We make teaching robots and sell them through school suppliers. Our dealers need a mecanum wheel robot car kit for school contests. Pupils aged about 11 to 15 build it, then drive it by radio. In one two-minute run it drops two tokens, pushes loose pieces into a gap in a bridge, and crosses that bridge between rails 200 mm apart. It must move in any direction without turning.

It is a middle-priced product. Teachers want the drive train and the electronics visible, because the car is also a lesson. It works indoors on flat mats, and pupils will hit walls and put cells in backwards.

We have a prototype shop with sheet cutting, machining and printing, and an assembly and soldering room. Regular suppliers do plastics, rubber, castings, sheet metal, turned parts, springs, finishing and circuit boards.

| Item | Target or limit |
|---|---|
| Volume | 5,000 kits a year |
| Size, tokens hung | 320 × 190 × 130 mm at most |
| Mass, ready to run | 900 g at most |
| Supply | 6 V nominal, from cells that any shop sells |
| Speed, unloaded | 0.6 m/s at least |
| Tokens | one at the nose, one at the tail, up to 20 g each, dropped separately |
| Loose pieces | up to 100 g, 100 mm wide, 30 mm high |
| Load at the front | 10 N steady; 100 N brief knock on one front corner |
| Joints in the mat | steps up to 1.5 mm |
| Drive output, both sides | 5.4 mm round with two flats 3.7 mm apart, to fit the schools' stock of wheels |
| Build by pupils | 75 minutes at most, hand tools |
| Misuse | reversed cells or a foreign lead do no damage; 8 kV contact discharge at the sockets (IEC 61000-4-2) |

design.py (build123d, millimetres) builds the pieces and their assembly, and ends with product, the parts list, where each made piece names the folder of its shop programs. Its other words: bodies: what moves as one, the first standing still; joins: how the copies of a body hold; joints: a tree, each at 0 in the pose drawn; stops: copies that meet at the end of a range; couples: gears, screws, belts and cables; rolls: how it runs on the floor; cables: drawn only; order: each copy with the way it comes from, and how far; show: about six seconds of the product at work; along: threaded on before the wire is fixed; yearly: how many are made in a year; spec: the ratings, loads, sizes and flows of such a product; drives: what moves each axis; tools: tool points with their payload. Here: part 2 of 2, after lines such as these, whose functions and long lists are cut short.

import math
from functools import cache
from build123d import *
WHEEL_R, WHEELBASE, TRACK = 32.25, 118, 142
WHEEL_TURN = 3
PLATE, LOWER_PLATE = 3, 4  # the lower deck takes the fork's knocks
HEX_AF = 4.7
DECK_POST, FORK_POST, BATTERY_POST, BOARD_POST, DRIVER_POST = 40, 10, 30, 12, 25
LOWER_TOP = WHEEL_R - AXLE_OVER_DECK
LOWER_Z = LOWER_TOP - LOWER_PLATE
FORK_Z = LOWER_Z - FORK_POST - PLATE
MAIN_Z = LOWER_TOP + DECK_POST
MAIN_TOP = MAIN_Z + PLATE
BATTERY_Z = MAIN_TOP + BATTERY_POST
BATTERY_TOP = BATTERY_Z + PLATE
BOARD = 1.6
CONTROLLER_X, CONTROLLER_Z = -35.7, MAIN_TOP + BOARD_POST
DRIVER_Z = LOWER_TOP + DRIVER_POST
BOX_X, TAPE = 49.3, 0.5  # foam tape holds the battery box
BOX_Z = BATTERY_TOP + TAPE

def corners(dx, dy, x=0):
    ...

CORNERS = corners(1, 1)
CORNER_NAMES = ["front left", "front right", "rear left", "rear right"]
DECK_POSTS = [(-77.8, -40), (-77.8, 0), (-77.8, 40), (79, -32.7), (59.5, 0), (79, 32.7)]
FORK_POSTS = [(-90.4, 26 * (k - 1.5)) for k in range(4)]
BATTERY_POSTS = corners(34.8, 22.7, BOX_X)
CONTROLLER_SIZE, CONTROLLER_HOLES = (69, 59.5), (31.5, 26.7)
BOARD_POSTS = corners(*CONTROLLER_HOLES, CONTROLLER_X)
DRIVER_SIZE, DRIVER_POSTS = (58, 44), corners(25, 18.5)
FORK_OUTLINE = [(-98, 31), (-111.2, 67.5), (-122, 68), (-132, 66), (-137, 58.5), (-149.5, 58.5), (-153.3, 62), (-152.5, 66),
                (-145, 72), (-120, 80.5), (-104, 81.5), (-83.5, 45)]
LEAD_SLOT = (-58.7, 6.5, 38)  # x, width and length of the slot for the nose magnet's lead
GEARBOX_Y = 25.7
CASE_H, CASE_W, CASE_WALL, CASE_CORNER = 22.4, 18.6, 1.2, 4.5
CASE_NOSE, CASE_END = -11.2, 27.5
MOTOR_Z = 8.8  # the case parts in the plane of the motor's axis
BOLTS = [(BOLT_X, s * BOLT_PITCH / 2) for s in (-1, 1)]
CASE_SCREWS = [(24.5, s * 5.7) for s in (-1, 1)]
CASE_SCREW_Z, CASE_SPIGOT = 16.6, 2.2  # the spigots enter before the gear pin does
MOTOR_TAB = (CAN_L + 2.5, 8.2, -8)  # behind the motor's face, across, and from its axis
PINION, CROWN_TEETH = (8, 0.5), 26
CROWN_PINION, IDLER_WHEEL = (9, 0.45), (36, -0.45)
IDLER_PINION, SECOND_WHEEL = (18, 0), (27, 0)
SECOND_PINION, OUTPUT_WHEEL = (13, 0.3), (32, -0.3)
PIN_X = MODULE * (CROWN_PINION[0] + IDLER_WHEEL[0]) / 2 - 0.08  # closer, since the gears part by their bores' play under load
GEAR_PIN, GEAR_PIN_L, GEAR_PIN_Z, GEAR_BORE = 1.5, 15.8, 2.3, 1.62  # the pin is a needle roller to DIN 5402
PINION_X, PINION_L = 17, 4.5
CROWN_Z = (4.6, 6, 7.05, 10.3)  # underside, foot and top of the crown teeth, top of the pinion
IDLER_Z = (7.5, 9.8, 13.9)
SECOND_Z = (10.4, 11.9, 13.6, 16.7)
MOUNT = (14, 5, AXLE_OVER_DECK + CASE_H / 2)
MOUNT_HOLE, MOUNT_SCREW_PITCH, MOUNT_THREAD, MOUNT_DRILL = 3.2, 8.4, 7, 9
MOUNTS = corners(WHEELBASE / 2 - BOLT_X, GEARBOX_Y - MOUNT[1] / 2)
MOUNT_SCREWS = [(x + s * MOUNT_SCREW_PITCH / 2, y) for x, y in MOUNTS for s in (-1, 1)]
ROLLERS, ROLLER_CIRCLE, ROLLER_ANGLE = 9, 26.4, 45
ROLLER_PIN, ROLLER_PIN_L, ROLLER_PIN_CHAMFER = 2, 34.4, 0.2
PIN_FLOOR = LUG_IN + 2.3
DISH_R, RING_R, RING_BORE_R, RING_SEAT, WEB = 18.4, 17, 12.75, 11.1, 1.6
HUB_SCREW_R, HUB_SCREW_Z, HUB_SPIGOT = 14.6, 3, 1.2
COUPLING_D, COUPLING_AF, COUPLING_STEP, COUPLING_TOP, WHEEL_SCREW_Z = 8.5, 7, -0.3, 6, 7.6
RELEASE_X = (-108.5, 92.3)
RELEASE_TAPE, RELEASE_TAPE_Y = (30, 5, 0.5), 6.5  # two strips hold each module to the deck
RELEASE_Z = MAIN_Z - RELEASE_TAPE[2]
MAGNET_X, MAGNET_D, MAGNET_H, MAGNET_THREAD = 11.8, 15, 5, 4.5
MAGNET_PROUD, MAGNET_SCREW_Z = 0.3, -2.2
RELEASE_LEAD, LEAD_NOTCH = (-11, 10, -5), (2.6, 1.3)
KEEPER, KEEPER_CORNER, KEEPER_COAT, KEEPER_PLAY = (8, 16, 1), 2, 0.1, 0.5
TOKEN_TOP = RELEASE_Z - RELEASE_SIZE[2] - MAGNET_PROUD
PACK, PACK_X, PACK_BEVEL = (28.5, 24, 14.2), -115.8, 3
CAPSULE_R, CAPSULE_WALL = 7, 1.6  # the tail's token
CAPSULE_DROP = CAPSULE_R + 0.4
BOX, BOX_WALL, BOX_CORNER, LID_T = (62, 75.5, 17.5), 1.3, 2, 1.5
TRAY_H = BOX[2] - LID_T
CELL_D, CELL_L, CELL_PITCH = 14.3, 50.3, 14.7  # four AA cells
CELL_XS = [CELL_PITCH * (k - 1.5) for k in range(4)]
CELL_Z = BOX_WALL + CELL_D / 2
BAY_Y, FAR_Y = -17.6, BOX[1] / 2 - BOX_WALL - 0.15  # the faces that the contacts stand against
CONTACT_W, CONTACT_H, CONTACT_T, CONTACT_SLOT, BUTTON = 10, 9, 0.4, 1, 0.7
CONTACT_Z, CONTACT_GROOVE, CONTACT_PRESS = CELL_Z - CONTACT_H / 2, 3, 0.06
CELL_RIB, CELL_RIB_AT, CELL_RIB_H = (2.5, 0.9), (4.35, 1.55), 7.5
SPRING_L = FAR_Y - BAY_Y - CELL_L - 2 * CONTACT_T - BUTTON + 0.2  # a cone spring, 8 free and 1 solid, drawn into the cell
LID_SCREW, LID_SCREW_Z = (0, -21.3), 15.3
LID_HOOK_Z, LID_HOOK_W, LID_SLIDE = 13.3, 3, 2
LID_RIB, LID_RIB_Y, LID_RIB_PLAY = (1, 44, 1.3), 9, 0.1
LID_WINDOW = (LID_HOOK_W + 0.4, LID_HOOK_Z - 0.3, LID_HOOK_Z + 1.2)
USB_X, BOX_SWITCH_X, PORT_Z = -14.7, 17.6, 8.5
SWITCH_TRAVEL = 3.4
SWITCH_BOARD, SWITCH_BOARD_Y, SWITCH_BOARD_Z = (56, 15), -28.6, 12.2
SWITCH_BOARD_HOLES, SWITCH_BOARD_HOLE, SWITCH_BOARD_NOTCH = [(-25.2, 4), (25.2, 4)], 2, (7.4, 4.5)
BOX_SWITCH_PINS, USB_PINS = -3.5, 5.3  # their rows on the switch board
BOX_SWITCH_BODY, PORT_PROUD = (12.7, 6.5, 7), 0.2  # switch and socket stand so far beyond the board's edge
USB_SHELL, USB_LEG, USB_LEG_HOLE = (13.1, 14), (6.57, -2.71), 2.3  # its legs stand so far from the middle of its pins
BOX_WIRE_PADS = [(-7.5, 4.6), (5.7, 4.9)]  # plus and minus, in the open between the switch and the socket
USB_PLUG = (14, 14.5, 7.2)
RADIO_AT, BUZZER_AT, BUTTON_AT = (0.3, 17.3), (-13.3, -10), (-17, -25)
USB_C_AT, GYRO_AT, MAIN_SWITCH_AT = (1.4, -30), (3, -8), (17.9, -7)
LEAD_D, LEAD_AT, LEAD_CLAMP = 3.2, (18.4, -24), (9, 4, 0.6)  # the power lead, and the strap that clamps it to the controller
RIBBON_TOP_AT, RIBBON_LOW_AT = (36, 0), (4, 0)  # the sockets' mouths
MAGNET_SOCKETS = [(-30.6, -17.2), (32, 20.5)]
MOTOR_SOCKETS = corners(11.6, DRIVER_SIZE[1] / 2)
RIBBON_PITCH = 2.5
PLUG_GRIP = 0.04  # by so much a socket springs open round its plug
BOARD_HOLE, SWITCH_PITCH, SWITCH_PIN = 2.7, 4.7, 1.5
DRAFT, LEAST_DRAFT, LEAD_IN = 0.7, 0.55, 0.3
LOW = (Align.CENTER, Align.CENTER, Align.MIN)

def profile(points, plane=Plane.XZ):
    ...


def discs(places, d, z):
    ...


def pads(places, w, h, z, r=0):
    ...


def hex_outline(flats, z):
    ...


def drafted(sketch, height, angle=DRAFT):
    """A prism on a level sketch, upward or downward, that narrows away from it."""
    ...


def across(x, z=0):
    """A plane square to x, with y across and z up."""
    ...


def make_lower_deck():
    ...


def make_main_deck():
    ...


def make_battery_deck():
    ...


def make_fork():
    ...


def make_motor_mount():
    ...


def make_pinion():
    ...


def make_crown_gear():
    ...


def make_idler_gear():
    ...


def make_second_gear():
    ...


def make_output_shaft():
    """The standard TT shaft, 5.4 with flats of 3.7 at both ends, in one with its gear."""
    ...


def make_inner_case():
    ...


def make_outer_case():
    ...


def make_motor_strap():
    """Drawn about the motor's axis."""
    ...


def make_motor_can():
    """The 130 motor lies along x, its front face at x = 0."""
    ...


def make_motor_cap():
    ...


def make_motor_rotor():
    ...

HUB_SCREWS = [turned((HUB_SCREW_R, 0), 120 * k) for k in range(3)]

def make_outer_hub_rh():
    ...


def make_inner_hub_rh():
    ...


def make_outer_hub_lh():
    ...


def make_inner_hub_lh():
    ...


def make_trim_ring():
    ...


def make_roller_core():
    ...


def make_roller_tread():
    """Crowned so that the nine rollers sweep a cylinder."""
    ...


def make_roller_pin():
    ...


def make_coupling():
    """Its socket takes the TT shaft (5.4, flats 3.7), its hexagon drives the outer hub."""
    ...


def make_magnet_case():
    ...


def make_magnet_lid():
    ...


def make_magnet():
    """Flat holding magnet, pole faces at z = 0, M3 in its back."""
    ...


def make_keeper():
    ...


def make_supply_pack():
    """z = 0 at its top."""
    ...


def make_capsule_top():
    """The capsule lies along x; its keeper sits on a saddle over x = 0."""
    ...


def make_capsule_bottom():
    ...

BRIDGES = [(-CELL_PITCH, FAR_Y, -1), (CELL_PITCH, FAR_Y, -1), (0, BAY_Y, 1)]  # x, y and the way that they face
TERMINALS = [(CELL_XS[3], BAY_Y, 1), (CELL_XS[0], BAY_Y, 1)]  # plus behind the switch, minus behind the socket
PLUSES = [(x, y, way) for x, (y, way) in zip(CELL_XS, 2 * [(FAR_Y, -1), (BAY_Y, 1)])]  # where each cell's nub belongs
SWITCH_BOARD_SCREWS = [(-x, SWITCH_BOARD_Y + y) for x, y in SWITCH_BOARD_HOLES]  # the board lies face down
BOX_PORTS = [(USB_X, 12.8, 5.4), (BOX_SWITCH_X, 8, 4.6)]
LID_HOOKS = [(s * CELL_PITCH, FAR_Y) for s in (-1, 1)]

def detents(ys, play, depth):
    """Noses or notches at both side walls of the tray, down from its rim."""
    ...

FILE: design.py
def make_battery_tray():
    length, width, _ = BOX
    with BuildPart() as tray:
        add(drafted(pads([(0, 0)], length, width, TRAY_H, BOX_CORNER), -TRAY_H, LEAST_DRAFT))
        fillet(tray.edges().group_by(Axis.Z)[0], 1)
        add(drafted(pads([(0, 0)], length - 2 * BOX_WALL, width - 2 * BOX_WALL, TRAY_H, 0.8), BOX_WALL - TRAY_H, LEAST_DRAFT), mode=Mode.SUBTRACT)
        add(drafted(pads([(0, BAY_Y - 0.7)], length - BOX_WALL, 1.4, BOX_WALL), TRAY_H - BOX_WALL - 2, LEAST_DRAFT))  # partition
        extrude(pads([(CELL_PITCH * k, (BAY_Y + FAR_Y) / 2) for k in (-1, 0, 1)], 1.2, 36, BOX_WALL), 2.8)  # ribs between the cells
        for x, y, way in BRIDGES + TERMINALS:  # each contact is pushed down a pair of grooves onto a step
            span = CONTACT_W + (CELL_PITCH if (x, y, way) in BRIDGES else 0)
            add(drafted(pads([(x, y + way * 0.75)], span + 2.2, 2.6, BOX_WALL), CONTACT_Z + CONTACT_GROOVE - BOX_WALL, LEAST_DRAFT))
            extrude(pads([(x, y + way * CONTACT_SLOT / 2)], span, CONTACT_SLOT, CONTACT_Z), CONTACT_GROOVE, mode=Mode.SUBTRACT)
            extrude(pads([(x, y + way * 2)], span - 2, 4 - 2 * CONTACT_SLOT, CONTACT_Z), CONTACT_GROOVE, mode=Mode.SUBTRACT)
        for x, y, way in PLUSES:
            ribs = [(x + s * CELL_RIB_AT[0], y + way * CELL_RIB_AT[1]) for s in (-1, 1)]
            add(drafted(pads(ribs, *CELL_RIB, CONTACT_Z), CELL_RIB_H, LEAST_DRAFT))
        add(drafted(discs([LID_SCREW], 4.6, BOX_WALL), LID_SCREW_Z - 1.2 - BOX_WALL))
        add(drafted(pads([(LID_SCREW[0], BAY_Y - 1.5)], 2.6, 1.6, BOX_WALL), TRAY_H - BOX_WALL - 3))
        extrude(discs([LID_SCREW], 1.3, LID_SCREW_Z), -9, mode=Mode.SUBTRACT)
        add(drafted(discs(SWITCH_BOARD_SCREWS, 4.2, BOX_WALL), SWITCH_BOARD_Z - BOX_WALL))
        extrude(discs(SWITCH_BOARD_SCREWS, 1.3, SWITCH_BOARD_Z), -7, mode=Mode.SUBTRACT)
        for x, w, h in BOX_PORTS:
            with Locations((x, -width / 2, PORT_Z)):
                Box(w, 2 * BOX_WALL + 1, h, mode=Mode.SUBTRACT)
        with Locations(*[(x, width / 2, LID_WINDOW[1]) for x, _ in LID_HOOKS]):
            Box(LID_WINDOW[0], 2 * BOX_WALL + 1, LID_WINDOW[2] - LID_WINDOW[1], align=LOW, mode=Mode.SUBTRACT)
        add(detents([LID_RIB_Y, LID_RIB_Y - LID_SLIDE], 0.03, LID_RIB[2] + 0.3), mode=Mode.SUBTRACT)  # shut, and where the lid lifts off
    return tray.part


def make_battery_lid():
    """Slides toward the ports to open; two hooks, two detents and one screw hold it."""
    length, width, height = BOX
    with BuildPart() as lid:
        extrude(pads([(0, 0)], length, width, TRAY_H, BOX_CORNER), LID_T)
        fillet(lid.edges().group_by(Axis.Z)[-1], 1.3)
        rib_x = length / 2 - BOX_WALL - LID_RIB_PLAY - LID_RIB[0] / 2
        extrude(pads([(s * rib_x, LID_RIB_Y) for s in (-1, 1)], *LID_RIB[:2], TRAY_H), -LID_RIB[2])  # guide ribs
        add(detents([LID_RIB_Y], 0, LID_RIB[2]))
        for x, y in LID_HOOKS:
            hook = [(y - 1.3, TRAY_H), (y - 1.2, LID_HOOK_Z), (y + 1.1, LID_HOOK_Z), (y + 1.1, LID_HOOK_Z + 0.9), (y + 0.6, LID_HOOK_Z + 1.1),
                    (y, LID_HOOK_Z + 1.1), (y, TRAY_H)]
            extrude(profile(hook, across(x)), LID_HOOK_W / 2, both=True)
        extrude(discs([LID_SCREW], 5.8, TRAY_H), LID_SCREW_Z - 1.2 - TRAY_H)
        with Locations((*LID_SCREW, height)):
            CounterBoreHole(1.9 / 2, 3.6 / 2, height - LID_SCREW_Z)
        for k in range(5):  # grip
            add(drafted(pads([(0, 31.3 - 1.55 * k)], 12 - 2.1 * k, 0.9, height), -0.4, 15), mode=Mode.SUBTRACT)
    return lid.part


def contact(poles):
    """Nickel-plated AA contact on the plane y = 0, facing +y; poles: a spring ("-") or a button ("+") for each cell.."""
    span = CONTACT_W + CELL_PITCH * (len(poles) - 1)
    with BuildPart() as part:
        Box(span, CONTACT_T, CONTACT_H, align=(Align.CENTER, Align.MIN, Align.CENTER))
        with Locations(*[(s * (span / 2 - 0.4), CONTACT_SLOT / 2, 0) for s in (-1, 1)]):
            Box(0.8 + CONTACT_PRESS, CONTACT_SLOT + CONTACT_PRESS, CONTACT_H)  # barbed edges that bite into the grooves
        for k, pole in enumerate(poles):
            with Locations(Plane((CELL_PITCH * (k - (len(poles) - 1) / 2), CONTACT_T, 0), z_dir=(0, 1, 0))):
                if pole == "+":
                    Cone(2.2, 1.6, BUTTON, align=LOW)
                else:
                    Cone(3.4, 2.2, SPRING_L, align=LOW)
                    Cone(2.9, 1.7, SPRING_L, align=LOW, mode=Mode.SUBTRACT)
        if len(poles) == 1:
            with Locations((0, 0, CONTACT_H / 2)):
                Box(2.5, CONTACT_T, 2, align=(Align.CENTER, Align.MIN, Align.MIN))  # solder lug
    return part.part


def make_cell():
    with BuildPart() as cell:
        Cylinder(CELL_D / 2, CELL_L - 1.2, align=LOW)
        chamfer(cell.edges().filter_by(GeomType.CIRCLE), 0.4)
        Cylinder(5.1 / 2, CELL_L, align=LOW)
    return cell.part


def tape_strip(size):
    with BuildPart() as tape:
        Box(*size, align=LOW)
    return tape.part


# ================================================================ Boards and what stands on them
def board(size, holes, hole):
    with BuildPart() as blank:
        extrude(pads([(0, 0)], *size, 0, 0.5), BOARD)
        with Locations(*holes):
            Hole(hole / 2)
    return blank.part


def make_controller():
    switch_x, switch_y = MAIN_SWITCH_AT
    with BuildPart() as blank:
        add(board(CONTROLLER_SIZE, corners(*CONTROLLER_HOLES), BOARD_HOLE))
        with Locations(*[(switch_x, switch_y + SWITCH_PITCH * k) for k in (-1, 0, 1)]):
            Hole(SWITCH_PIN / 2)
    return blank.part


def make_driver_board():
    return board(DRIVER_SIZE, DRIVER_POSTS, BOARD_HOLE)


def make_switch_board():
    with BuildPart() as blank:
        add(board(SWITCH_BOARD, SWITCH_BOARD_HOLES, SWITCH_BOARD_HOLE))
        with Locations(*[(SWITCH_PITCH * k - BOX_SWITCH_X, BOX_SWITCH_PINS) for k in (-1, 0, 1)]):
            Hole(SWITCH_PIN / 2)
        with Locations(*[(s * USB_LEG[0] - USB_X, USB_PINS + USB_LEG[1]) for s in (-1, 1)]):  # for the legs of the USB socket's shell
            Hole(USB_LEG_HOLE / 2)
        extrude(pads([(0, SWITCH_BOARD[1] / 2)], SWITCH_BOARD_NOTCH[0], 2 * SWITCH_BOARD_NOTCH[1], 0, 1), BOARD, mode=Mode.SUBTRACT)
    return blank.part


def make_radio():
    with BuildPart() as radio:
        Box(18, 25.5, 0.8, align=LOW)
        with Locations((0, -3.1, 0)):
            Box(16, 17.4, 3.2, align=LOW)
    return radio.part


def make_buzzer():
    with BuildPart() as buzzer:
        Cylinder(11.6 / 2, 8.2, align=LOW)
        fillet(buzzer.edges().group_by(Axis.Z)[-1], 0.3)
        extrude(discs([(0, 0)], 1.2, 8.2), -1, mode=Mode.SUBTRACT)
    return buzzer.part


def make_button():
    with BuildPart() as button:
        Box(6.2, 6.2, 3.9, align=LOW)
        Cone(1.75, 1.6, 10.5, align=LOW)
    return button.part


def make_usb_c():
    """USB type C receptacle; its mouth is at y = 0."""
    with BuildPart() as socket:
        with BuildSketch(Plane.XZ):
            with Locations((0, 1.6)):
                RectangleRounded(8.94, 3.2, 1.3)
        extrude(amount=-7.3)
        with BuildSketch(Plane.XZ):
            with Locations((0, 1.6)):
                RectangleRounded(8.34, 2.56, 1.1)
                Rectangle(6.7, 0.7, mode=Mode.SUBTRACT)
        extrude(amount=-6.2, mode=Mode.SUBTRACT)
    return socket.part


def make_lead_clamp():
    """Strap soldered to the controller by its two feet, then pressed round the power lead, which runs along y."""
    width, length, sheet = LEAD_CLAMP
    with BuildPart() as clamp:
        Box(width, length, sheet, align=LOW)
        Box(LEAD_D + 2 * sheet, length, LEAD_D + sheet, align=LOW)
        Box(LEAD_D, length, LEAD_D, align=LOW, mode=Mode.SUBTRACT)
    return clamp.part


def make_gyro():
    with BuildPart() as gyro:
        Box(2.5, 3, 0.8, align=LOW)
    return gyro.part


def make_usb_socket():
    """USB type A receptacle; its mouth is at y = 0."""
    axis = SWITCH_BOARD_Z - PORT_Z
    with BuildPart() as socket:
        Box(*USB_SHELL, axis + 2.85, align=(Align.CENTER, Align.MIN, Align.MIN))
        with Locations((0, 0, axis)):
            Box(12 - PLUG_GRIP, 9, 4.5 - PLUG_GRIP, align=(Align.CENTER, Align.MIN, Align.CENTER), mode=Mode.SUBTRACT)
    return socket.part


def make_usb_plug():
    """Angled USB type A plug, about the middle of its shoulder."""
    width, length, height = USB_PLUG
    with BuildPart() as plug:
        Box(width, length, height, align=(Align.CENTER, Align.MAX, Align.CENTER))
        fillet(plug.edges().filter_by(Axis.Z).group_by(Axis.Y)[0], 2)
        fillet(plug.faces().filter_by(Axis.Z).edges(), 0.5)
        with Locations(Plane((0, -length, 0), z_dir=(0, -1, 0))):
            Cylinder(3.4, 3.8, align=LOW)
        with Locations(Plane((0, 4.5 - length, -height / 2), z_dir=(0, 0, -1))):
            Cone(3.7, 2.4, 6.5, align=LOW)
        Box(12, 11.3, 4.5, align=(Align.CENTER, Align.MIN, Align.CENTER))
    return plug.part


def make_main_switch():
    with BuildPart() as switch:
        Box(7.4, 14.5, 6, align=LOW)
        extrude(pads([(0, 0)], 4.1, 4 + 2 * SWITCH_TRAVEL - 2, 6), -1, mode=Mode.SUBTRACT)
        with Locations((0, 1 - SWITCH_TRAVEL, 5)):
            Box(4, 3.9, 10.5, align=LOW)
    return switch.part


def make_box_switch():
    """Angled slide switch; its face is at y = 0."""
    with BuildPart() as switch:
        Box(*BOX_SWITCH_BODY, align=(Align.CENTER, Align.MIN, Align.MIN))
        with Locations((0, 0, SWITCH_BOARD_Z - PORT_Z)):
            Box(3.6 + SWITCH_TRAVEL, 1.2, 3.7, align=(Align.CENTER, Align.MIN, Align.CENTER), mode=Mode.SUBTRACT)
        with Locations((0, 1.2, SWITCH_BOARD_Z - PORT_Z)):
            Box(7 + SWITCH_TRAVEL, 3, 4.6, align=(Align.CENTER, Align.MIN, Align.CENTER), mode=Mode.SUBTRACT)
    return switch.part


def make_switch_slider():
    with BuildPart() as slider:
        with Locations((0, 1.25, 0)):
            Box(7, 2.9, 4.5, align=(Align.CENTER, Align.MIN, Align.CENTER))
            Box(3.5, 2.9, 3.6, align=(Align.CENTER, Align.MAX, Align.CENTER))
    return slider.part


# Width, depth and height of a socket, and how far its plug stands out
XH10, PH2, PICO2 = (27.4, 8.8, 6.1, 1.8), (5.9, 7.6, 4.8, 1.6), (4.25, 4.2, 3.2, 1.8)


def socket(size):
    """Shrouded header; its mouth is at x = 0 and faces +x."""
    width, depth, height, _ = size
    with BuildPart() as part:
        Box(depth, width, height, align=(Align.MAX, Align.CENTER, Align.MIN))
        with Locations((0, 0, 0.6)):
            Box(depth - 1.5, width - 1.2 - PLUG_GRIP, height - 1.2 - PLUG_GRIP, align=(Align.MAX, Align.CENTER, Align.MIN), mode=Mode.SUBTRACT)
        if size is XH10:
            extrude(pads([(-3, s * 10.5) for s in (-1, 1)], 4, 1.4, height), -0.6, mode=Mode.SUBTRACT)  # key slots
    return part.part


def plug(size):
    width, depth, height, proud = size
    with BuildPart() as part:
        with Locations((1.5 - depth, 0, 0.6)):
            Box(depth - 1.5 + proud, width - 1.2, height - 1.2, align=(Align.MIN, Align.CENTER, Align.MIN))
        with Locations((proud, 0, 0.1)):
            Box(1.2, width - 0.1, height - 0.1 + 0.6 * (size is XH10), align=(Align.MAX, Align.CENTER, Align.MIN))
    return part.part


# ================================================================ Standard parts
def pan_screw(d, length, head_d, head_h, tip=0):
    """Pan head with a cross recess; tip: the length of a tapping screw's point."""
    with BuildPart() as screw:
        with BuildSketch(Plane.XZ):
            with BuildLine():
                Polyline((0.25 * head_d, head_h), (0, head_h), (0, -length), (0.1 * d if tip else 0.38 * d, -length),
                         (d / 2, (tip or 0.12 * d) - length), (d / 2, 0), (head_d / 2, 0), (head_d / 2, 0.42 * head_h))
                ThreePointArc((head_d / 2, 0.42 * head_h), (0.42 * head_d, 0.79 * head_h), (0.25 * head_d, head_h))
            make_face()
        revolve(axis=Axis.Z)
        for plane in (Plane.XZ, Plane.YZ):
            recess = [(-0.29 * head_d, head_h), (-0.08 * head_d, 0.3 * head_h), (0.08 * head_d, 0.3 * head_h), (0.29 * head_d, head_h)]
            extrude(profile(recess, plane), 0.06 * head_d, both=True, mode=Mode.SUBTRACT)
    return screw.part


def hexagon(flats, length, thread):
    with BuildPart() as part:
        extrude(hex_outline(flats, 0), length)
        Hole(thread / 2)
    return part.part


def make_lock_nut():
    with BuildPart() as nut:
        extrude(hex_outline(5.5, 0), 2.4)
        add(drafted(discs([(0, 0)], 5.2, 2.4), 1.6, 14))
        Hole(3 / 2)
    return nut.part


def make_gear_pin():
    with BuildPart() as pin:
        Cylinder(GEAR_PIN / 2, GEAR_PIN_L, align=LOW)
        chamfer(pin.edges().filter_by(GeomType.CIRCLE), 0.15)
    return pin.part


# ================================================================ Where things stand
FLIP = Rot(180, 0, 0)
GEARBOXES = [Plane((sx * WHEELBASE / 2, sy * GEARBOX_Y, WHEEL_R), x_dir=(-sx, 0, 0), z_dir=(0, sy, 0)).location for sx, sy in CORNERS]
WHEEL_ANGLES = [sx * sy * 90 - sy * WHEEL_TURN for sx, sy in CORNERS]  # of the first roller, about the gearbox's z
WHEELS = [box * Pos(0, 0, TRACK / 2 - GEARBOX_Y) * Rot(0, 0, angle) for box, angle in zip(GEARBOXES, WHEEL_ANGLES)]
HANDS = [sx * sy for sx, sy in CORNERS]  # the top rollers form an X
ROLLER_PLACES = [wheel * Rot(0, 0, 360 * k / ROLLERS) * Pos(ROLLER_CIRCLE, 0, 0) * Rot(-hand * ROLLER_ANGLE, 0, 0)
                 for wheel, hand in zip(WHEELS, HANDS) for k in range(ROLLERS)]
MOTORS = [box * Pos(CASE_END, 0, MOTOR_Z) for box in GEARBOXES]


def meshed(angle, teeth, other, toward):
    """The angle of a gear that lies in that direction from one standing at this angle."""
    return toward + 180 + 180 / other - (angle - toward) * teeth / other


SECOND_ANGLES = [meshed(a, OUTPUT_WHEEL[0], SECOND_PINION[0], 0) for a in WHEEL_ANGLES]
IDLER_ANGLES = [meshed(a, SECOND_WHEEL[0], IDLER_PINION[0], 180) for a in SECOND_ANGLES]
CROWN_ANGLES = [meshed(a, IDLER_WHEEL[0], CROWN_PINION[0], 0) for a in IDLER_ANGLES]
PINIONS = [box * Plane((PINION_X, 0, MOTOR_Z), x_dir=(0, 0, -1), z_dir=(1, 0, 0)).location * Rot(0, 0, (a * CROWN_TEETH + 180) / PINION[0])
           for box, a in zip(GEARBOXES, CROWN_ANGLES)]
RELEASES = [Pos(RELEASE_X[0], 0, RELEASE_Z) * Rot(0, 0, 180), Pos(RELEASE_X[1], 0, RELEASE_Z)]
MAGNET_XS = [RELEASE_X[0] - MAGNET_X, RELEASE_X[1] + MAGNET_X]
CAPSULE_AT = Pos(MAGNET_XS[1], 0, TOKEN_TOP - CAPSULE_DROP)
BOX_AT = Pos(BOX_X, 0, BOX_Z)
ON_CONTROLLER = Pos(CONTROLLER_X, 0, CONTROLLER_Z + BOARD)
ON_DRIVER = Pos(0, 0, DRIVER_Z + BOARD)
PORT_Y = SWITCH_BOARD_Y - SWITCH_BOARD[1] / 2 - PORT_PROUD
UNDER_SWITCH_BOARD = BOX_AT * Pos(0, PORT_Y, SWITCH_BOARD_Z) * Rot(0, 180, 0)
USB_PLUG_AT = BOX_AT * Pos(USB_X, PORT_Y - 2.3, PORT_Z)
LEAD_END = ON_CONTROLLER * Pos(*LEAD_AT, LEAD_D / 2)
RIBBON_ENDS = [ON_CONTROLLER * Pos(*RIBBON_TOP_AT), ON_DRIVER * Pos(*RIBBON_LOW_AT)]
MOTOR_PLUGS = [ON_DRIVER * Pos(x, y) * Rot(0, 0, math.copysign(90, y)) for x, y in MOTOR_SOCKETS]
MAGNET_PLUGS = [ON_CONTROLLER * Pos(x + PICO2[2] / 2, y, PICO2[1]) * Rot(0, -90, 0) for x, y in MAGNET_SOCKETS]
# Cells 2 and 4 have their plus toward the ports
CELLS = [BOX_AT * Pos(x, (FAR_Y + BAY_Y) / 2 + way * ((FAR_Y - BAY_Y) / 2 - CONTACT_T - BUTTON - CELL_L), CELL_Z) * Rot(-90 * way, 0, 0)
         for x, way in zip(CELL_XS, (1, -1, 1, -1))]


def contact_place(x, y, way):
    return BOX_AT * Pos(x, y, CELL_Z) * Rot(0, 0, 90 - 90 * way)


if __name__ == "__main__":
    m3_screw, m25_screw = pan_screw(3, 8, 5.6, 2.4), pan_screw(2.5, 8, 5, 2.1)
    motor_bolt, magnet_screw = pan_screw(3, 30, 5.6, 2.4), pan_screw(3, 5, 5.6, 2.4)
    fork_screw = pan_screw(3, 8, 5.8, 1.1)  # low heads, which clear the floor by 2
    case_screw, box_screw = pan_screw(2, 13, 3.8, 1.66, 1.6), pan_screw(1.7, 6.5, 3.2, 1.41, 1.36)
    hub_screw, wheel_screw = pan_screw(2.2, 9.5, 4.2, 1.83, 1.76), pan_screw(2.2, 32, 4.2, 1.83, 1.76)
    deck_post, fork_post, battery_post = [hexagon(HEX_AF, length, 3) for length in (DECK_POST, FORK_POST, BATTERY_POST)]
    board_post, driver_post = [hexagon(HEX_AF, length, 2.5) for length in (BOARD_POST, DRIVER_POST)]
    nut, mount, gear_pin = make_lock_nut(), make_motor_mount(), make_gear_pin()
    inner_case, outer_case, strap = make_inner_case(), make_outer_case(), make_motor_strap()
    can, cap, rotor = make_motor_can(), make_motor_cap(), make_motor_rotor()
    pinion, crown, idler, second, shaft = make_pinion(), make_crown_gear(), make_idler_gear(), make_second_gear(), make_output_shaft()
    outer_rh, outer_lh, inner_rh, inner_lh = make_outer_hub_rh(), make_outer_hub_lh(), make_inner_hub_rh(), make_inner_hub_lh()
    ring, coupling, core, tread, roller_pin = make_trim_ring(), make_coupling(), make_roller_core(), make_roller_tread(), make_roller_pin()
    magnet_case, magnet_lid, magnet, keeper = make_magnet_case(), make_magnet_lid(), make_magnet(), make_keeper()
    cell, tape, bridge = make_cell(), tape_strip((20, 60, TAPE)), contact("+-")
    module_tape = tape_strip(RELEASE_TAPE)
    ribbon_socket, motor_socket, magnet_socket = socket(XH10), socket(PH2), socket(PICO2)
    ribbon_plug, motor_plug, magnet_plug = plug(XH10), plug(PH2), plug(PICO2)
    assembly = Compound(children=[
        Pos(0, 0, LOWER_Z) * make_lower_deck(),  # Lower deck-1
        Pos(0, 0, MAIN_Z) * make_main_deck(),  # Main deck-1
        Pos(BOX_X, 0, BATTERY_Z) * make_battery_deck(),  # Battery deck-1
        Pos(0, 0, FORK_Z) * make_fork(),  # Fork-1
        *[Pos(x, y, LOWER_TOP) * deck_post for x, y in DECK_POSTS],  # Deck standoff
        *[Pos(x, y, FORK_Z + PLATE) * fork_post for x, y in FORK_POSTS],  # Fork standoff
        *[Pos(x, y, MAIN_TOP) * battery_post for x, y in BATTERY_POSTS],  # Battery standoff
        *[Pos(x, y, MAIN_TOP) * board_post for x, y in BOARD_POSTS],  # Controller standoff
        *[Pos(x, y, LOWER_TOP) * driver_post for x, y in DRIVER_POSTS],  # Driver standoff
        *[Pos(x, y, LOWER_Z) * FLIP * m3_screw for x, y in MOUNT_SCREWS + DECK_POSTS],  # M3 screw
        *[Pos(x, y, FORK_Z) * FLIP * fork_screw for x, y in FORK_POSTS],  # Fork screw
        *[Pos(x, y, LOWER_TOP) * m3_screw for x, y in FORK_POSTS],  # M3 screw
        *[Pos(x, y, MAIN_Z) * FLIP * m3_screw for x, y in BATTERY_POSTS],  # M3 screw
        *[Pos(x, y, MAIN_TOP) * m3_screw for x, y in DECK_POSTS],  # M3 screw
        *[Pos(x, y, BATTERY_TOP) * m3_screw for x, y in BATTERY_POSTS],  # M3 screw
        *[Pos(x, y, LOWER_Z) * FLIP * m25_screw for x, y in DRIVER_POSTS],  # Board screw
        *[Pos(x, y, DRIVER_Z + BOARD) * m25_screw for x, y in DRIVER_POSTS],  # Board screw
        *[Pos(x, y, MAIN_Z) * FLIP * m25_screw for x, y in BOARD_POSTS],  # Board screw

        *[Pos(x, y, CONTROLLER_Z + BOARD) * m25_screw for x, y in BOARD_POSTS],  # Board screw
        *[Pos(x, y, LOWER_TOP) * mount for x, y in MOUNTS],  # Motor mount
        *[box * Pos(x, y, CASE_W) * motor_bolt for box in GEARBOXES for x, y in BOLTS],  # Motor bolt
        *[box * Pos(x, y, -MOUNT[1]) * FLIP * nut for box in GEARBOXES for x, y in BOLTS],  # Nut
        *[box * inner_case for box in GEARBOXES],  # Inner case
        *[box * outer_case for box in GEARBOXES],  # Outer case
        *[box * Pos(x, y, CASE_SCREW_Z) * case_screw for box in GEARBOXES for x, y in CASE_SCREWS],  # Case screw
        *[box * Pos(0, 0, MOTOR_Z) * strap for box in GEARBOXES],  # Motor strap
        *[motor * can for motor in MOTORS],  # Motor can
        *[motor * cap for motor in MOTORS],  # Motor cap
        *[motor * rotor for motor in MOTORS],  # Motor rotor
        *[place * pinion for place in PINIONS],  # Pinion
        *[box * Pos(PIN_X, 0, GEAR_PIN_Z) * gear_pin for box in GEARBOXES],  # Gear pin
        *[box * Pos(PIN_X, 0) * Rot(0, 0, a) * crown for box, a in zip(GEARBOXES, CROWN_ANGLES)],  # Crown gear
        *[box * Rot(0, 0, a) * idler for box, a in zip(GEARBOXES, IDLER_ANGLES)],  # Idler gear
        *[box * Pos(PIN_X, 0) * Rot(0, 0, a) * second for box, a in zip(GEARBOXES, SECOND_ANGLES)],  # Second gear
        *[box * Rot(0, 0, a) * shaft for box, a in zip(GEARBOXES, WHEEL_ANGLES)],  # Output shaft
        *[wheel * coupling for wheel in WHEELS],  # Coupling
        *[wheel * outer_rh for wheel, hand in zip(WHEELS, HANDS) if hand > 0],  # Outer hub RH
        *[wheel * outer_lh for wheel, hand in zip(WHEELS, HANDS) if hand < 0],  # Outer hub LH
        *[wheel * FLIP * inner_rh for wheel, hand in zip(WHEELS, HANDS) if hand > 0],  # Inner hub RH
        *[wheel * FLIP * inner_lh for wheel, hand in zip(WHEELS, HANDS) if hand < 0],  # Inner hub LH
        *[wheel * FLIP * Pos(x, y, HUB_SCREW_Z) * hub_screw for wheel in WHEELS for x, y in HUB_SCREWS],  # Hub screw
        *[wheel * Pos(0, 0, RING_SEAT) * ring for wheel in WHEELS],  # Trim ring
        *[wheel * Pos(0, 0, WHEEL_SCREW_Z) * wheel_screw for wheel in WHEELS],  # Wheel screw
        *[place * Pos(0, 0, PIN_FLOOR - ROLLER_PIN_L / 2) * roller_pin for place in ROLLER_PLACES],  # Roller pin
        *[place * core for place in ROLLER_PLACES],  # Roller core
        *[place * tread for place in ROLLER_PLACES],  # Roller tread
        *[place * magnet_case for place in RELEASES],  # Magnet case
        *[place * magnet_lid for place in RELEASES],  # Magnet lid
        *[Pos(x, 0, TOKEN_TOP) * magnet for x in MAGNET_XS],  # Electromagnet
        *[Pos(x, 0, RELEASE_Z + MAGNET_SCREW_Z) * magnet_screw for x in MAGNET_XS],  # Magnet screw
        *[place * Pos(0, s * RELEASE_TAPE_Y) * module_tape for place in RELEASES for s in (-1, 1)],  # Module tape
        *[Pos(x, 0, TOKEN_TOP - KEEPER[2]) * Rot(0, 0, angle) * keeper for x, angle in zip(MAGNET_XS, (0, 90))],  # Keeper
        Pos(PACK_X, 0, TOKEN_TOP) * make_supply_pack(),  # Supply pack-1
        CAPSULE_AT * make_capsule_top(),  # Capsule top-1
        CAPSULE_AT * make_capsule_bottom(),  # Capsule bottom-1
        *[Pos(BOX_X + s * 15, 0, BATTERY_TOP) * tape for s in (-1, 1)],  # Foam tape
        BOX_AT * make_battery_tray(),  # Battery tray-1
        BOX_AT * make_battery_lid(),  # Battery lid-1
        *[contact_place(x, y, way) * Rot(0, 90 - 90 * way, 0) * bridge for x, y, way in BRIDGES],  # Bridge contact
        contact_place(*TERMINALS[0]) * contact("+"),  # Plus contact-1
        contact_place(*TERMINALS[1]) * contact("-"),  # Minus contact-1
        *[place * cell for place in CELLS],  # Cell
        *[BOX_AT * Pos(x, y, SWITCH_BOARD_Z + BOARD) * box_screw for x, y in SWITCH_BOARD_SCREWS],  # Box screw
        BOX_AT * Pos(*LID_SCREW, LID_SCREW_Z) * box_screw,  # Box screw-3
        BOX_AT * Pos(0, SWITCH_BOARD_Y, SWITCH_BOARD_Z + BOARD) * Rot(0, 180, 0) * make_switch_board(),  # Switch board-1
        UNDER_SWITCH_BOARD * Pos(-USB_X, 0) * make_usb_socket(),  # USB socket-1
        UNDER_SWITCH_BOARD * Pos(-BOX_SWITCH_X, 0) * make_box_switch(),  # Box switch-1
        BOX_AT * Pos(BOX_SWITCH_X - SWITCH_TRAVEL / 2, PORT_Y, PORT_Z) * make_switch_slider(),  # Switch slider-1
        USB_PLUG_AT * make_usb_plug(),  # USB plug-1
        Pos(CONTROLLER_X, 0, CONTROLLER_Z) * make_controller(),  # Controller-1
        ON_CONTROLLER * Pos(*RADIO_AT) * make_radio(),  # Radio module-1
        ON_CONTROLLER * Pos(*BUZZER_AT) * make_buzzer(),  # Buzzer-1
        ON_CONTROLLER * Pos(*BUTTON_AT) * make_button(),  # Pairing button-1
        ON_CONTROLLER * Pos(*USB_C_AT) * make_usb_c(),  # Programming socket-1
        ON_CONTROLLER * Pos(*LEAD_AT) * make_lead_clamp(),  # Lead clamp-1
        ON_CONTROLLER * Pos(*GYRO_AT) * make_gyro(),  # Gyro-1
        ON_CONTROLLER * Pos(*MAIN_SWITCH_AT) * make_main_switch(),  # Main switch-1
        Pos(0, 0, DRIVER_Z) * make_driver_board(),  # Driver board-1
        *[place * ribbon_socket for place in RIBBON_ENDS],  # Ribbon socket
        *[place * ribbon_plug for place in RIBBON_ENDS],  # Ribbon plug
        *[place * motor_socket for place in MOTOR_PLUGS],  # Motor socket
        *[place * motor_plug for place in MOTOR_PLUGS],  # Motor plug
        *[place * magnet_socket for place in MAGNET_PLUGS],  # Magnet socket
        *[place * magnet_plug for place in MAGNET_PLUGS],  # Magnet plug
    ])


# ================================================================ Product
def copies(name, first, last=None):
    """Copies first to last of a piece; with one number, so many from the first."""
    return [f"{name}-{n}" for n in (range(first, last + 1) if last else range(1, first + 1))]


def share(name, each, k):
    """The copies of a piece that belong to corner k."""
    return copies(name, each * k + 1, each * (k + 1))


def point(place, x=0, y=0, z=0):
    return [round(v, 3) for v in (place * Pos(x, y, z)).position]


def heading(place, x=0, y=0, z=0):
    return [round(b - a, 5) for a, b in zip(place.position, (place * Pos(x, y, z)).position)]


def made(name, material, finish, **more):
    return {name: {"folder": name.lower().replace(" ", "_"), "material": material, "finish": finish, **more}}


def bought(name, what, finish, material=None, grams=None, **more):
    return {name: {"bought": what, "finish": finish, **({"material": material, "grams": grams} if material else {}), **more}}


def tapped(d, pitch, start, end):
    return {"male": False, "d": d, "pitch": pitch, "from": start, "to": end}


def standoff(name, d, pitch, length):
    return bought(name, f"brass hexagon standoff M{d} x {length}, tapped both ends", "brass", "brass C360", round(0.11 * length, 1),
                  threads=[tapped(d, pitch, [0, 0, 0], [0, 0, length])])


SMOKED, BLACK, WHITE, GREY = "#141414 clear", "#1c1c1c plastic", "#f2f2f0 plastic", "#505050 plastic"
RED, BLUE = "#b01c20 plastic", "#2020a8 plastic"
MOTOR = "130 brushed DC motor 6 V, 9600 rpm, 1.5 A stalled, knurled shaft"
BOX_SWITCH = "angled slide switch SS-12D11, 0.5 A at 50 V DC"
PIECES = {
    **made("Lower deck", "acrylic", SMOKED), **made("Main deck", "acrylic", SMOKED),
    **made("Battery deck", "acrylic", SMOKED), **made("Fork", "acrylic", SMOKED),
    **made("Motor mount", "aluminium 6061-T6", "aluminium",
           threads=[tapped(3, 0.5, [s * MOUNT_SCREW_PITCH / 2, 0, 0], [s * MOUNT_SCREW_PITCH / 2, 0, MOUNT_THREAD]) for s in (-1, 1)]),
    **made("Inner case", "PC", "clear"), **made("Outer case", "PC", "clear"), **made("Motor strap", "TPU", "clear"),
    **made("Pinion", "PA6", WHITE), **made("Crown gear", "acetal (POM)", BLUE), **made("Idler gear", "PA6", RED),
    **made("Second gear", "PA6", RED), **made("Output shaft", "acetal (POM)", BLUE), **made("Coupling", "PA6", "#b8b8b8 plastic"),
    **made("Outer hub RH", "ABS", GREY), **made("Outer hub LH", "ABS", GREY),
    **made("Inner hub RH", "ABS", GREY), **made("Inner hub LH", "ABS", GREY), **made("Trim ring", "ABS", "#cfcfcf plastic"),
    **made("Roller pin", "stainless steel 304", "stainless steel"), **made("Roller core", "PA6", WHITE), **made("Roller tread", "TPE", "#2e2e2e rubber"),
    **made("Magnet case", "ABS", BLACK), **made("Magnet lid", "ABS", BLACK), **made("Keeper", "steel DC01", "black paint"),
    **made("Supply pack", "ABS", BLACK), **made("Capsule top", "ABS", BLACK), **made("Capsule bottom", "ABS", BLACK),
    **made("Battery tray", "ABS", BLACK), **made("Battery lid", "ABS", BLACK),
    **made("Controller", "FR4", BLACK), **made("Driver board", "FR4", BLACK), **made("Switch board", "FR4", "green plastic"),
    **standoff("Deck standoff", 3, 0.5, DECK_POST), **standoff("Fork standoff", 3, 0.5, FORK_POST), **standoff("Battery standoff", 3, 0.5, BATTERY_POST),
    **standoff("Controller standoff", 2.5, 0.45, BOARD_POST), **standoff("Driver standoff", 2.5, 0.45, DRIVER_POST),
    **bought("M3 screw", "ISO7045 M3x8", "blackened steel"), **bought("Board screw", "ISO7045 M2.5x8", "blackened steel"),
    **bought("Fork screw", "wafer head screw M3 x 8, head 5.8 x 1.1, cross recess", "blackened steel", "steel", 0.55,
             threads=[{"male": True, "d": 3, "pitch": 0.5, "from": [0, 0, 0], "to": [0, 0, -8]}]),
    **bought("Motor bolt", "ISO7045 M3x30", "zinc steel"), **bought("Nut", "ISO10511 M3", "zinc steel"),
    **bought("Magnet screw", "ISO7045 M3x5", "blackened steel"), **bought("Case screw", "TAPPING 2x13", "zinc steel"),
    **bought("Hub screw", "TAPPING 2.2x9.5", "zinc steel"), **bought("Wheel screw", "TAPPING 2.2x32", "blackened steel"),
    **bought("Box screw", "TAPPING 1.7x6.5", "blackened steel"), **bought("Gear pin", "needle roller DIN 5402 1.5 x 15.8", "steel", "bearing steel 100Cr6", 0.22),
    **bought("Motor can", MOTOR, "zinc steel", "steel", 11), **bought("Motor cap", MOTOR, WHITE, "PA6", 1.5),
    **bought("Motor rotor", MOTOR, "steel", "steel", 5.5),
    **bought("Electromagnet", "holding electromagnet 15 x 5, 100 ohm, 0.25 W at 5 V", "zinc steel", "steel", 5.5,
             threads=[tapped(3, 0.5, [0, 0, MAGNET_H], [0, 0, MAGNET_H - MAGNET_THREAD])]),
    **bought("Cell", "CELL AA", "#3a3a3a paint", "steel", 23), **bought("Foam tape", "double-sided foam tape 20 x 60 x 0.5", "black foam", "foam", 0.1),
    **bought("Module tape", "double-sided foam tape 30 x 5 x 0.5", "black foam", "foam", 0.05),
    **bought("Bridge contact", "barbed nickel-plated contact plate 24.7 x 9 with spring and button", "nickel", "spring steel", 1, flexible=True),
    **bought("Plus contact", "barbed nickel-plated contact plate 10 x 9 with button and solder lug", "nickel", "spring steel", 0.4),
    **bought("Minus contact", "barbed nickel-plated contact plate 10 x 9 with spring and solder lug", "nickel", "spring steel", 0.6, flexible=True),
    **bought("USB socket", "high-current USB type A receptacle, angled, 5 A on pins 1 and 4", "nickel", "steel", 2),
    **bought("Box switch", BOX_SWITCH, "nickel", "steel", 1.2), **bought("Switch slider", BOX_SWITCH, BLACK, "PA6", 0.2),
    **bought("USB plug", "angled USB type A plug of a power lead, 5 A, pin 3 bridged to pin 4", BLACK, "PVC", 4),
    **bought("Lead clamp", "nickel-plated steel cable strap for a 3.2 mm lead, two feet to solder", "nickel", "steel", 0.3),
    **bought("Radio module", "ESP32-WROOM-32 radio module 3.3 V", "#606060 paint", "steel", 2.5),
    **bought("Buzzer", "magnetic buzzer 12 mm, 3 to 6 V", "#101010 plastic", "PA6", 1.6),
    **bought("Pairing button", "tactile switch 6 x 6 x 10.5", "#8a8a8a plastic", "PA6", 0.4),
    **bought("Programming socket", "USB type C receptacle", "nickel", "steel", 0.8),
    **bought("Gyro", "three-axis gyro chip 2.5 x 3 x 0.8, 3.3 V, I2C", BLACK, "PA6", 0.02),
    **bought("Main switch", "slide switch SS-12D10, 0.5 A at 50 V DC", "#262626 plastic", "PA6", 1.8),
    **bought("Ribbon socket", "JST XH angled header, 10 ways, 3 A a way", WHITE, "PA6", 1.3),
    **bought("Ribbon plug", "JST XH plug, 10 ways, 3 A a way", WHITE, "PA6", 1),
    **bought("Motor socket", "JST PH angled header, 2 ways, 2 A", WHITE, "PA6", 0.2), **bought("Motor plug", "JST PH plug, 2 ways, 2 A", WHITE, "PA6", 0.2),
    **bought("Magnet socket", "PicoBlade header, 2 ways, 1 A", WHITE, "PA6", 0.1), **bought("Magnet plug", "PicoBlade plug, 2 ways, 1 A", WHITE, "PA6", 0.1),
}

BODIES, JOINTS, COUPLES, DRIVES, JOINS, BUILD, CABLES = {"frame": []}, [], [], [], [], [], []
UP, DOWN, AXLE = [0, 0, 1], [0, 0, -1], [0, -1, 0]  # a wheel that turns about AXLE rolls forward


def put(names, way=None, travel=12, **more):
    return {"put": [names] if isinstance(names, str) else names, **({"from": way, "travel": travel} if way else {}), **more}


def hinge(name, on, at, axis, parts):
    BODIES[name] = parts
    JOINTS.append({"name": name, "type": "hinge", "on": on, "moves": name, "at": at, "axis": axis})


def cable(d, finish, *points):
    CABLES.append({"d": d, "finish": finish + " plastic", "through": [["frame", list(at), list(way)] for at, way in points]})


for k, (corner, (sx, sy), box, wheel) in enumerate(zip(CORNER_NAMES, CORNERS, GEARBOXES, WHEELS)):
    n, out, inward, back = k + 1, [0, sy, 0], [0, -sy, 0], heading(box, x=1)
    hubs = [f"{half} hub {'RH' if HANDS[k] > 0 else 'LH'}-{k // 2 + 1}" for half in ("Outer", "Inner")]
    hinge(f"{corner} wheel", "frame", point(wheel), AXLE,
          [f"Output shaft-{n}", f"Coupling-{n}", *hubs, f"Trim ring-{n}", f"Wheel screw-{n}", *share("Hub screw", 3, k), *share("Roller pin", ROLLERS, k)])
    hinge(f"{corner} second gear", "frame", point(box, PIN_X, 0, SECOND_Z[2]), AXLE, [f"Second gear-{n}"])
    hinge(f"{corner} idler", "frame", point(box, 0, 0, IDLER_Z[1]), AXLE, [f"Idler gear-{n}"])
    hinge(f"{corner} crown", "frame", point(box, PIN_X, 0, CROWN_Z[2]), AXLE, [f"Crown gear-{n}"])
    hinge(f"{corner} rotor", "frame", point(MOTORS[k]), [sx * sy, 0, 0], [f"Motor rotor-{n}", f"Pinion-{n}"])
    for follows, drive, ratio, pair in (
            ("second gear", "wheel", -OUTPUT_WHEEL[0] / SECOND_PINION[0], ("Second gear", "Output shaft")),
            ("idler", "second gear", -SECOND_WHEEL[0] / IDLER_PINION[0], ("Idler gear", "Second gear")),
            ("crown", "idler", -IDLER_WHEEL[0] / CROWN_PINION[0], ("Crown gear", "Idler gear")),
            ("rotor", "crown", CROWN_TEETH / PINION[0], ("Pinion", "Crown gear"))):
        COUPLES.append({"follows": f"{corner} {follows}", "drive": f"{corner} {drive}", "ratio": ratio, "between": [f"{name}-{n}" for name in pair]})
    # 9600 rpm through 48 to 1: 200 rpm, 0.68 m/s. Reaching 1 m/s2 takes 0.01 N m a wheel.
    # The peak is that at 6 V; with all four stalled at once the cells sag and give 0.04 N m
    DRIVES.append({"joint": f"{corner} wheel", "by": [f"Motor can-{n}", f"Motor rotor-{n}"], "rated": 0.025, "peak": 0.078, "speed": 1200, "brake": False})
    JOINS += [[f"Pinion-{n}", f"Motor rotor-{n}", "press"], [f"Trim ring-{n}", hubs[0], "glue"],
              [f"Motor strap-{n}", f"Inner case-{n}", "snap"], [f"Motor strap-{n}", f"Outer case-{n}", "snap"],
              [f"Motor socket-{n}", "Driver board-1", "solder"], [f"Motor plug-{n}", f"Motor socket-{n}", "press"]]
    BUILD += [
        {"group": f"{corner} motor", "steps": [put([f"Motor can-{n}", f"Motor cap-{n}", f"Motor rotor-{n}"]), put(f"Pinion-{n}", heading(box, x=-1), 8)]},
        {"group": f"{corner} drive", "steps": [
            put(f"Inner case-{n}"), put(f"Gear pin-{n}", out), put(f"Crown gear-{n}", out, 16), put(f"Idler gear-{n}", out, 14),
            put(f"@{corner} motor", out, 20), put(f"Second gear-{n}", out), put(f"Output shaft-{n}", out, 30), put(f"Outer case-{n}", out, 22),
            put(share("Case screw", 2, k), out, 18), put(f"Motor strap-{n}", back, 26), put(f"Motor mount-{n}", inward),
            put(share("Motor bolt", 2, k), out, 34), put(share("Nut", 2, k), inward)]}]
    pins_in, rollers_on = [], []
    for j in range(ROLLERS * k, ROLLERS * (k + 1)):
        core_name, tread_name, pin_name = [f"Roller {name}-{j + 1}" for name in ("core", "tread", "pin")]
        axis, free_end = heading(ROLLER_PLACES[j], z=1), heading(ROLLER_PLACES[j], z=-1)
        hinge(f"roller {j + 1}", f"{corner} wheel", point(ROLLER_PLACES[j]), axis, [core_name, tread_name])
        JOINS += [[tread_name, core_name, "overmould"], [pin_name, hubs[0], "press"]]
        # The tread is moulded round its core and never slid on
        BUILD.append({"group": f"roller {j + 1}", "steps": [put(core_name), put(tread_name, axis, 30)]})
        pins_in.append(put(pin_name, free_end, 40))
        rollers_on.append(put(f"@roller {j + 1}", free_end, 40))
    # The outer hub lies on its face; its pins stand by themselves, and each roller stays on its pin by its weight
    BUILD.append({"group": f"{corner} wheel", "steps": [
        put(hubs[0]), put(f"Trim ring-{n}", out), *pins_in, *rollers_on, put(hubs[1], inward, 20), put(share("Hub screw", 3, k), inward, 24)]})
    top, bottom = [(sx * (WHEELBASE / 2 - CASE_END - MOTOR_TAB[0]), sy * (GEARBOX_Y + MOTOR_Z + MOTOR_TAB[2] + 0.4), WHEEL_R + s * (MOTOR_TAB[1] + 0.2)) for s in (1, -1)]
    x, y, z = point(MOTOR_PLUGS[k], PH2[3], 0, PH2[2] / 2)
    cable(1.1, "black", ((x - sx, y, z), out), ((x - sx, y + sy * 3.8, z - 4), DOWN), (top, (0, -sy * 0.2, -1)))
    cable(1.1, "white", ((x + sx, y, z), out), ((x, y + sy * 4.5, z - 4.8), (-sx * 0.6, -sy * 0.1, -1)), ((sx * 4.5, sy * 23, WHEEL_R + 4), (-sx * 0.3, -sy * 0.3, -1)),
          ((sx * 4, sy * 22.6, WHEEL_R - 3), (sx * 0.25, sy * 0.15, -1)), (bottom, (sx, sy * 0.8, -0.4)))

BODIES.update({"supply pack": ["Supply pack-1", "Keeper-1"], "capsule": ["Capsule top-1", "Capsule bottom-1", "Keeper-2"], "power switch": ["Switch slider-1"]})
DROPS = [TOKEN_TOP - PACK[2], TOKEN_TOP - CAPSULE_DROP - CAPSULE_R]
for k, token in enumerate(("supply pack", "capsule")):
    n = k + 1
    # The electromagnet holds the token by its keeper, and it falls freely when the current is cut
    JOINTS.append({"name": f"drop {token}", "type": "slide", "on": "frame", "moves": token, "at": [MAGNET_XS[k], 0, TOKEN_TOP], "axis": DOWN,
                   "range": [0, DROPS[k]], "loose": True})
    JOINS += [[f"Magnet lid-{n}", f"Magnet case-{n}", "glue"], [f"Keeper-{n}", BODIES[token][0], "glue"],
              [f"Magnet socket-{n}", "Controller-1", "solder"], [f"Magnet plug-{n}", f"Magnet socket-{n}", "press"],
              [f"Ribbon socket-{n}", ("Controller-1", "Driver board-1")[k], "solder"], [f"Ribbon plug-{n}", f"Ribbon socket-{n}", "press"],
              *[[strip, part, "glue"] for strip in share("Module tape", 2, k) for part in (f"Magnet lid-{n}", "Main deck-1")],
              [f"Foam tape-{n}", "Battery deck-1", "glue"], [f"Foam tape-{n}", "Battery tray-1", "glue"]]
    BUILD.append({"group": f"release {n}", "steps": [put(f"Magnet lid-{n}"), put(f"Electromagnet-{n}", DOWN), put(f"Magnet screw-{n}", UP), put(f"Magnet case-{n}", DOWN, 14),
                                                     put(share("Module tape", 2, k), UP)]})
JOINTS.append({"name": "power switch", "type": "slide", "on": "frame", "moves": "power switch", "at": point(BOX_AT, BOX_SWITCH_X, PORT_Y, PORT_Z),
               "axis": [1, 0, 0], "range": [0, SWITCH_TRAVEL], "holds_by": ["Switch slider-1", "Box switch-1"]})
CONTROLLER_PARTS = [f"{name}-1" for name in ("Radio module", "Buzzer", "Pairing button", "Programming socket", "Lead clamp", "Gyro", "Main switch")]
CONTACTS = [*copies("Bridge contact", 3), "Plus contact-1", "Minus contact-1"]
JOINS += [*[[part, "Controller-1", "solder"] for part in CONTROLLER_PARTS], *[[part, "Battery tray-1", "press"] for part in CONTACTS],
          ["USB socket-1", "Switch board-1", "solder"], ["Box switch-1", "Switch board-1", "solder"], ["Capsule top-1", "Capsule bottom-1", "glue"],
          ["Battery lid-1", "Battery tray-1", "snap"], ["USB plug-1", "USB socket-1", "press"]]
LEFT, RIGHT, REAR = [0, -1, 0], [0, 1, 0], [1, 0, 0]
BUILD += [
    {"group": "driver", "steps": [put("Driver board-1"), put([*copies("Motor socket", 4), "Ribbon socket-2"], UP)]},
    {"group": "controller", "steps": [put("Controller-1"), *[put(part, UP) for part in CONTROLLER_PARTS], put([*copies("Magnet socket", 2), "Ribbon socket-1"], UP)]},
    {"group": "switch board", "steps": [put("Switch board-1"), put("USB socket-1", DOWN), put(["Box switch-1", "Switch slider-1"], DOWN)]},
    {"group": "battery box", "steps": [
        put("Battery tray-1"), put(CONTACTS, UP, 16), put("@switch board", path=[[0, 1.7, 0], [0, 0, 14]]), put(copies("Box screw", 2), UP),
        put(copies("Cell", 4), UP, 18), put("Battery lid-1", path=[[0, -LID_SLIDE, 0], [0, 0, 8]]), put("Box screw-3", UP)]},
    {"group": "supply pack", "steps": [put("Supply pack-1"), put("Keeper-1", UP)]},
    {"group": "capsule", "steps": [put("Capsule bottom-1"), put("Capsule top-1", UP), put("Keeper-2", UP)]},
    {"group": "main deck", "steps": [
        put("Main deck-1"), put([*copies("Battery standoff", 4), *copies("Controller standoff", 4)], UP),
        put([*copies("M3 screw", 19, 22), *copies("Board screw", 9, 12)], DOWN)]},
    put("Lower deck-1"), *[put(f"@{corner} drive", UP, 28) for corner in CORNER_NAMES], put(copies("M3 screw", 8), DOWN),
    put([*copies("Deck standoff", 6), *copies("Driver standoff", 4)], UP, 30), put([*copies("M3 screw", 9, 14), *copies("Board screw", 4)], DOWN),
    put(copies("Fork standoff", 4), DOWN), put(copies("M3 screw", 15, 18), UP), put("Fork-1", DOWN), put(copies("Fork screw", 4), DOWN),
    put("@driver", UP, 20), put(copies("Board screw", 5, 8), UP),
    put(["Motor plug-1", "Motor plug-3"], LEFT, 9), put(["Motor plug-2", "Motor plug-4"], RIGHT, 9), put("Ribbon plug-2", REAR, 9),
    put("@main deck", UP, 20), put("@release 1", DOWN), put("@release 2", path=[[0, 0, -6], [24, 0, 0]]),
    put(copies("M3 screw", 23, 28), UP), put("@controller", UP), put(copies("Board screw", 13, 16), UP),
    put("Ribbon plug-1", REAR, 9), put(copies("Magnet plug", 2), UP), put("Battery deck-1", UP), put(copies("M3 screw", 29, 32), UP),
    put(copies("Foam tape", 2), UP), put("@battery box", UP), put("USB plug-1", LEFT, 14),
    *[step for k, (corner, (_, sy)) in enumerate(zip(CORNER_NAMES, CORNERS))
      for step in (put(f"Coupling-{k + 1}", [0, sy, 0]), put(f"@{corner} wheel", [0, sy, 0], 26), put(f"Wheel screw-{k + 1}", [0, sy, 0], 40))],
    put(["@supply pack", "@capsule"], DOWN)]

# Rails. 6 V from four AA cells, 3.5 A with all motors stalled: contacts, box wires, 3 A resettable fuse, two MOSFETs in the box, power lead,
#   two MOSFETs on the controller. The slide switches carry under 1 mA: each only turns MOSFETs on, which carry and break the current.
#   The USB-A socket is dead until the power lead's plug bridges its pins 3 and 4: other leads get no voltage and feed none in.
#   5 V at least on the controller, 0.6 A, held by a boost converter while the motors pull the cells down as far as 2 V.
#   3.3 V from a regulator on each board: 0.5 A from the held rail for the radio module, the gyro and the USB bridge, 10 mA for the PWM expander.
# Wheel motors, 1.5 A stalled: two DRV8833 on the driver board, through the black and white motor leads. Each motor has a bridge that is
#   rated and limited to 1.5 A, and a resettable fuse of its own that ends a stall.
# Ribbon: three cores of 6 V, three of ground, SDA, SCL, output enable and sleep.
# Electromagnets, 0.05 A from the held rail: a MOSFET and a flywheel diode each on the controller, through the thin black pairs.
# The MOSFETs before the USB socket and after the power lead also guard all boards against cells put in backwards.
# Static: a TVS array guards the programming socket's data pair, and a TVS diode pin 3 of the USB-A socket
# Stop: either slide switch cuts the drives through its MOSFETs, and the tokens drop. A gyro holds the heading; there are no brakes or encoders.
for k, colour in enumerate(("#7a4a1c", "#d01818", "#e88a18", "#e0d818", "#20c020", "#2020d0", "#8020c0", "#909090", "#f0f0f0", "#181818")):
    y = RIBBON_PITCH * (4.5 - k)
    start, end = [point(place, XH10[3], y, XH10[2] / 2) for place in RIBBON_ENDS]
    cable(2, colour, (start, REAR), ((20.8, y, 76.8), (1, 0, -0.36)), ((35, y, 69), (1, 0, -0.8)), ((39.3, y, 61), DOWN),
          ((32.5, y, 53.6), (-1, 0, -0.27)), (end, (-1, 0, 0)))
cable(LEAD_D, "#181818", (point(USB_PLUG_AT, 0, 4.5 - USB_PLUG[1], -10.1), (-0.25, 0, -1)), ((23, -45.5, 83.6), (-1, 0.25, -0.35)),
      ((-3, -41.5, 79), (-1, 0.1, -0.05)), (point(LEAD_END, 0, -3), RIGHT), (point(LEAD_END, 0, LEAD_CLAMP[1] / 2), RIGHT))
for s, colour in ((-1, "#d01818"), (1, "#181818")):  # its cores, soldered to the controller
    cable(1.3, colour, (point(LEAD_END, 0.7 * s, LEAD_CLAMP[1] / 2), RIGHT), (point(LEAD_END, 2 * s, 6.5, 0.6 - LEAD_D / 2), (0.3 * s, 1, -0.5)))
for s in (-0.4, 0.4):
    z = RELEASE_Z + RELEASE_LEAD[2] + s
    for place, plug_place, way in zip(RELEASES, MAGNET_PLUGS, (
            [((-88, -20, 53 + s), (1, -0.3, 0)), ((-68, -18 + s, 54), (1, 0.3, 0.25)), ((LEAD_SLOT[0], -15 + s, MAIN_Z + 1), UP),
             ((-68, -15.5 + s, 69), (-1, 0, 0.4)), ((-75, -16.5 + s, 77), UP), ((-70.5, -17 + s, 87), REAR)],
            [((72, 17, z), (-1, 0, 0)), ((56, 15 + s, 55), (-1, -0.1, 0.15)), ((47, 15 + s, MAIN_Z + 1), (-0.4, 0, 1)),
             ((34, 16.5 + s, 66.5), (-1, 0.05, 0)), ((10, 18 + s, 68.5), (-1, 0.15, 0.4)), ((2.5, 20.5 + s, 79), UP), ((-0.6, 20.5 + s, 85.8), (-1, 0, 0))])):
        (x0, y0, _), (x1, y1, _), (x2, y2, _) = point(place, MAGNET_X - 5.5, 5.1), point(place, RELEASE_LEAD[0] + 4.5, 5.5), point(place, *RELEASE_LEAD[:2])
        cable(0.7, "#181818", ((x0, y0, z), heading(place, x=-1)), ((x1, y1, z), heading(place, x=-1)), ((x2, y2, z), heading(place, y=1)),
              *way, (point(plug_place, PICO2[3], 1.5 * s, PICO2[2] / 2), DOWN))
for (lug, _, _), (x, y), colour in zip(TERMINALS, BOX_WIRE_PADS, ("#d01818", "#181818")):
    cable(1.3, colour, (point(BOX_AT, lug, BAY_Y, CONTACT_Z + CONTACT_H + 1.8), (-x - lug, -8, 0)),
          (point(BOX_AT, -x, SWITCH_BOARD_Y + y, SWITCH_BOARD_Z + BOARD + 0.6), (-x - lug, -8, -0.5)))

WHEEL_JOINTS = [f"{corner} wheel" for corner in CORNER_NAMES]
product = {
    "name": "Mecanum competition car",
    "yearly": 5000,
    "pieces": PIECES,
    "bodies": BODIES,
    "joins": JOINS,
    "joints": JOINTS,
    "couples": COUPLES,
    "drives": DRIVES,
    "stops": [{"joint": "power switch", "at": at, "between": ["Switch slider-1", "Box switch-1"]} for at in (0, SWITCH_TRAVEL)],
    "rolls": {"along": [-1, 0, 0], "wheels": [[name, *share("Roller tread", ROLLERS, k)] for k, name in enumerate(WHEEL_JOINTS)]},
    "tools": [{"on": f"Electromagnet-{k + 1}", "at": [x, 0, TOKEN_TOP], "payload_kg": 0.02} for k, x in enumerate(MAGNET_XS)],
    "cables": CABLES,
    "order": BUILD,
    "show": [
        {"move": {"roll": 300}, "seconds": 2.4},
        {"move": {"roll": 120}, "seconds": 1.6},
        {"move": {"drop supply pack": DROPS[0]}, "seconds": 0.8},
        {"move": {"drop capsule": DROPS[1]}, "seconds": 0.8},
        {"move": {"power switch": SWITCH_TRAVEL}, "seconds": 0.4}],
    "spec": {"grams": 830, "size": [289, 172, 114], "volts": 6,
             "loads": [{"on": "Fork-1", "newtons": 10, "way": REAR, "at": [FORK_OUTLINE[0][0], 0, FORK_Z + PLATE / 2]},
                       {"on": "Fork-1", "newtons": 100, "way": REAR, "at": [*FORK_OUTLINE[6], FORK_Z + PLATE / 2]}]},
}
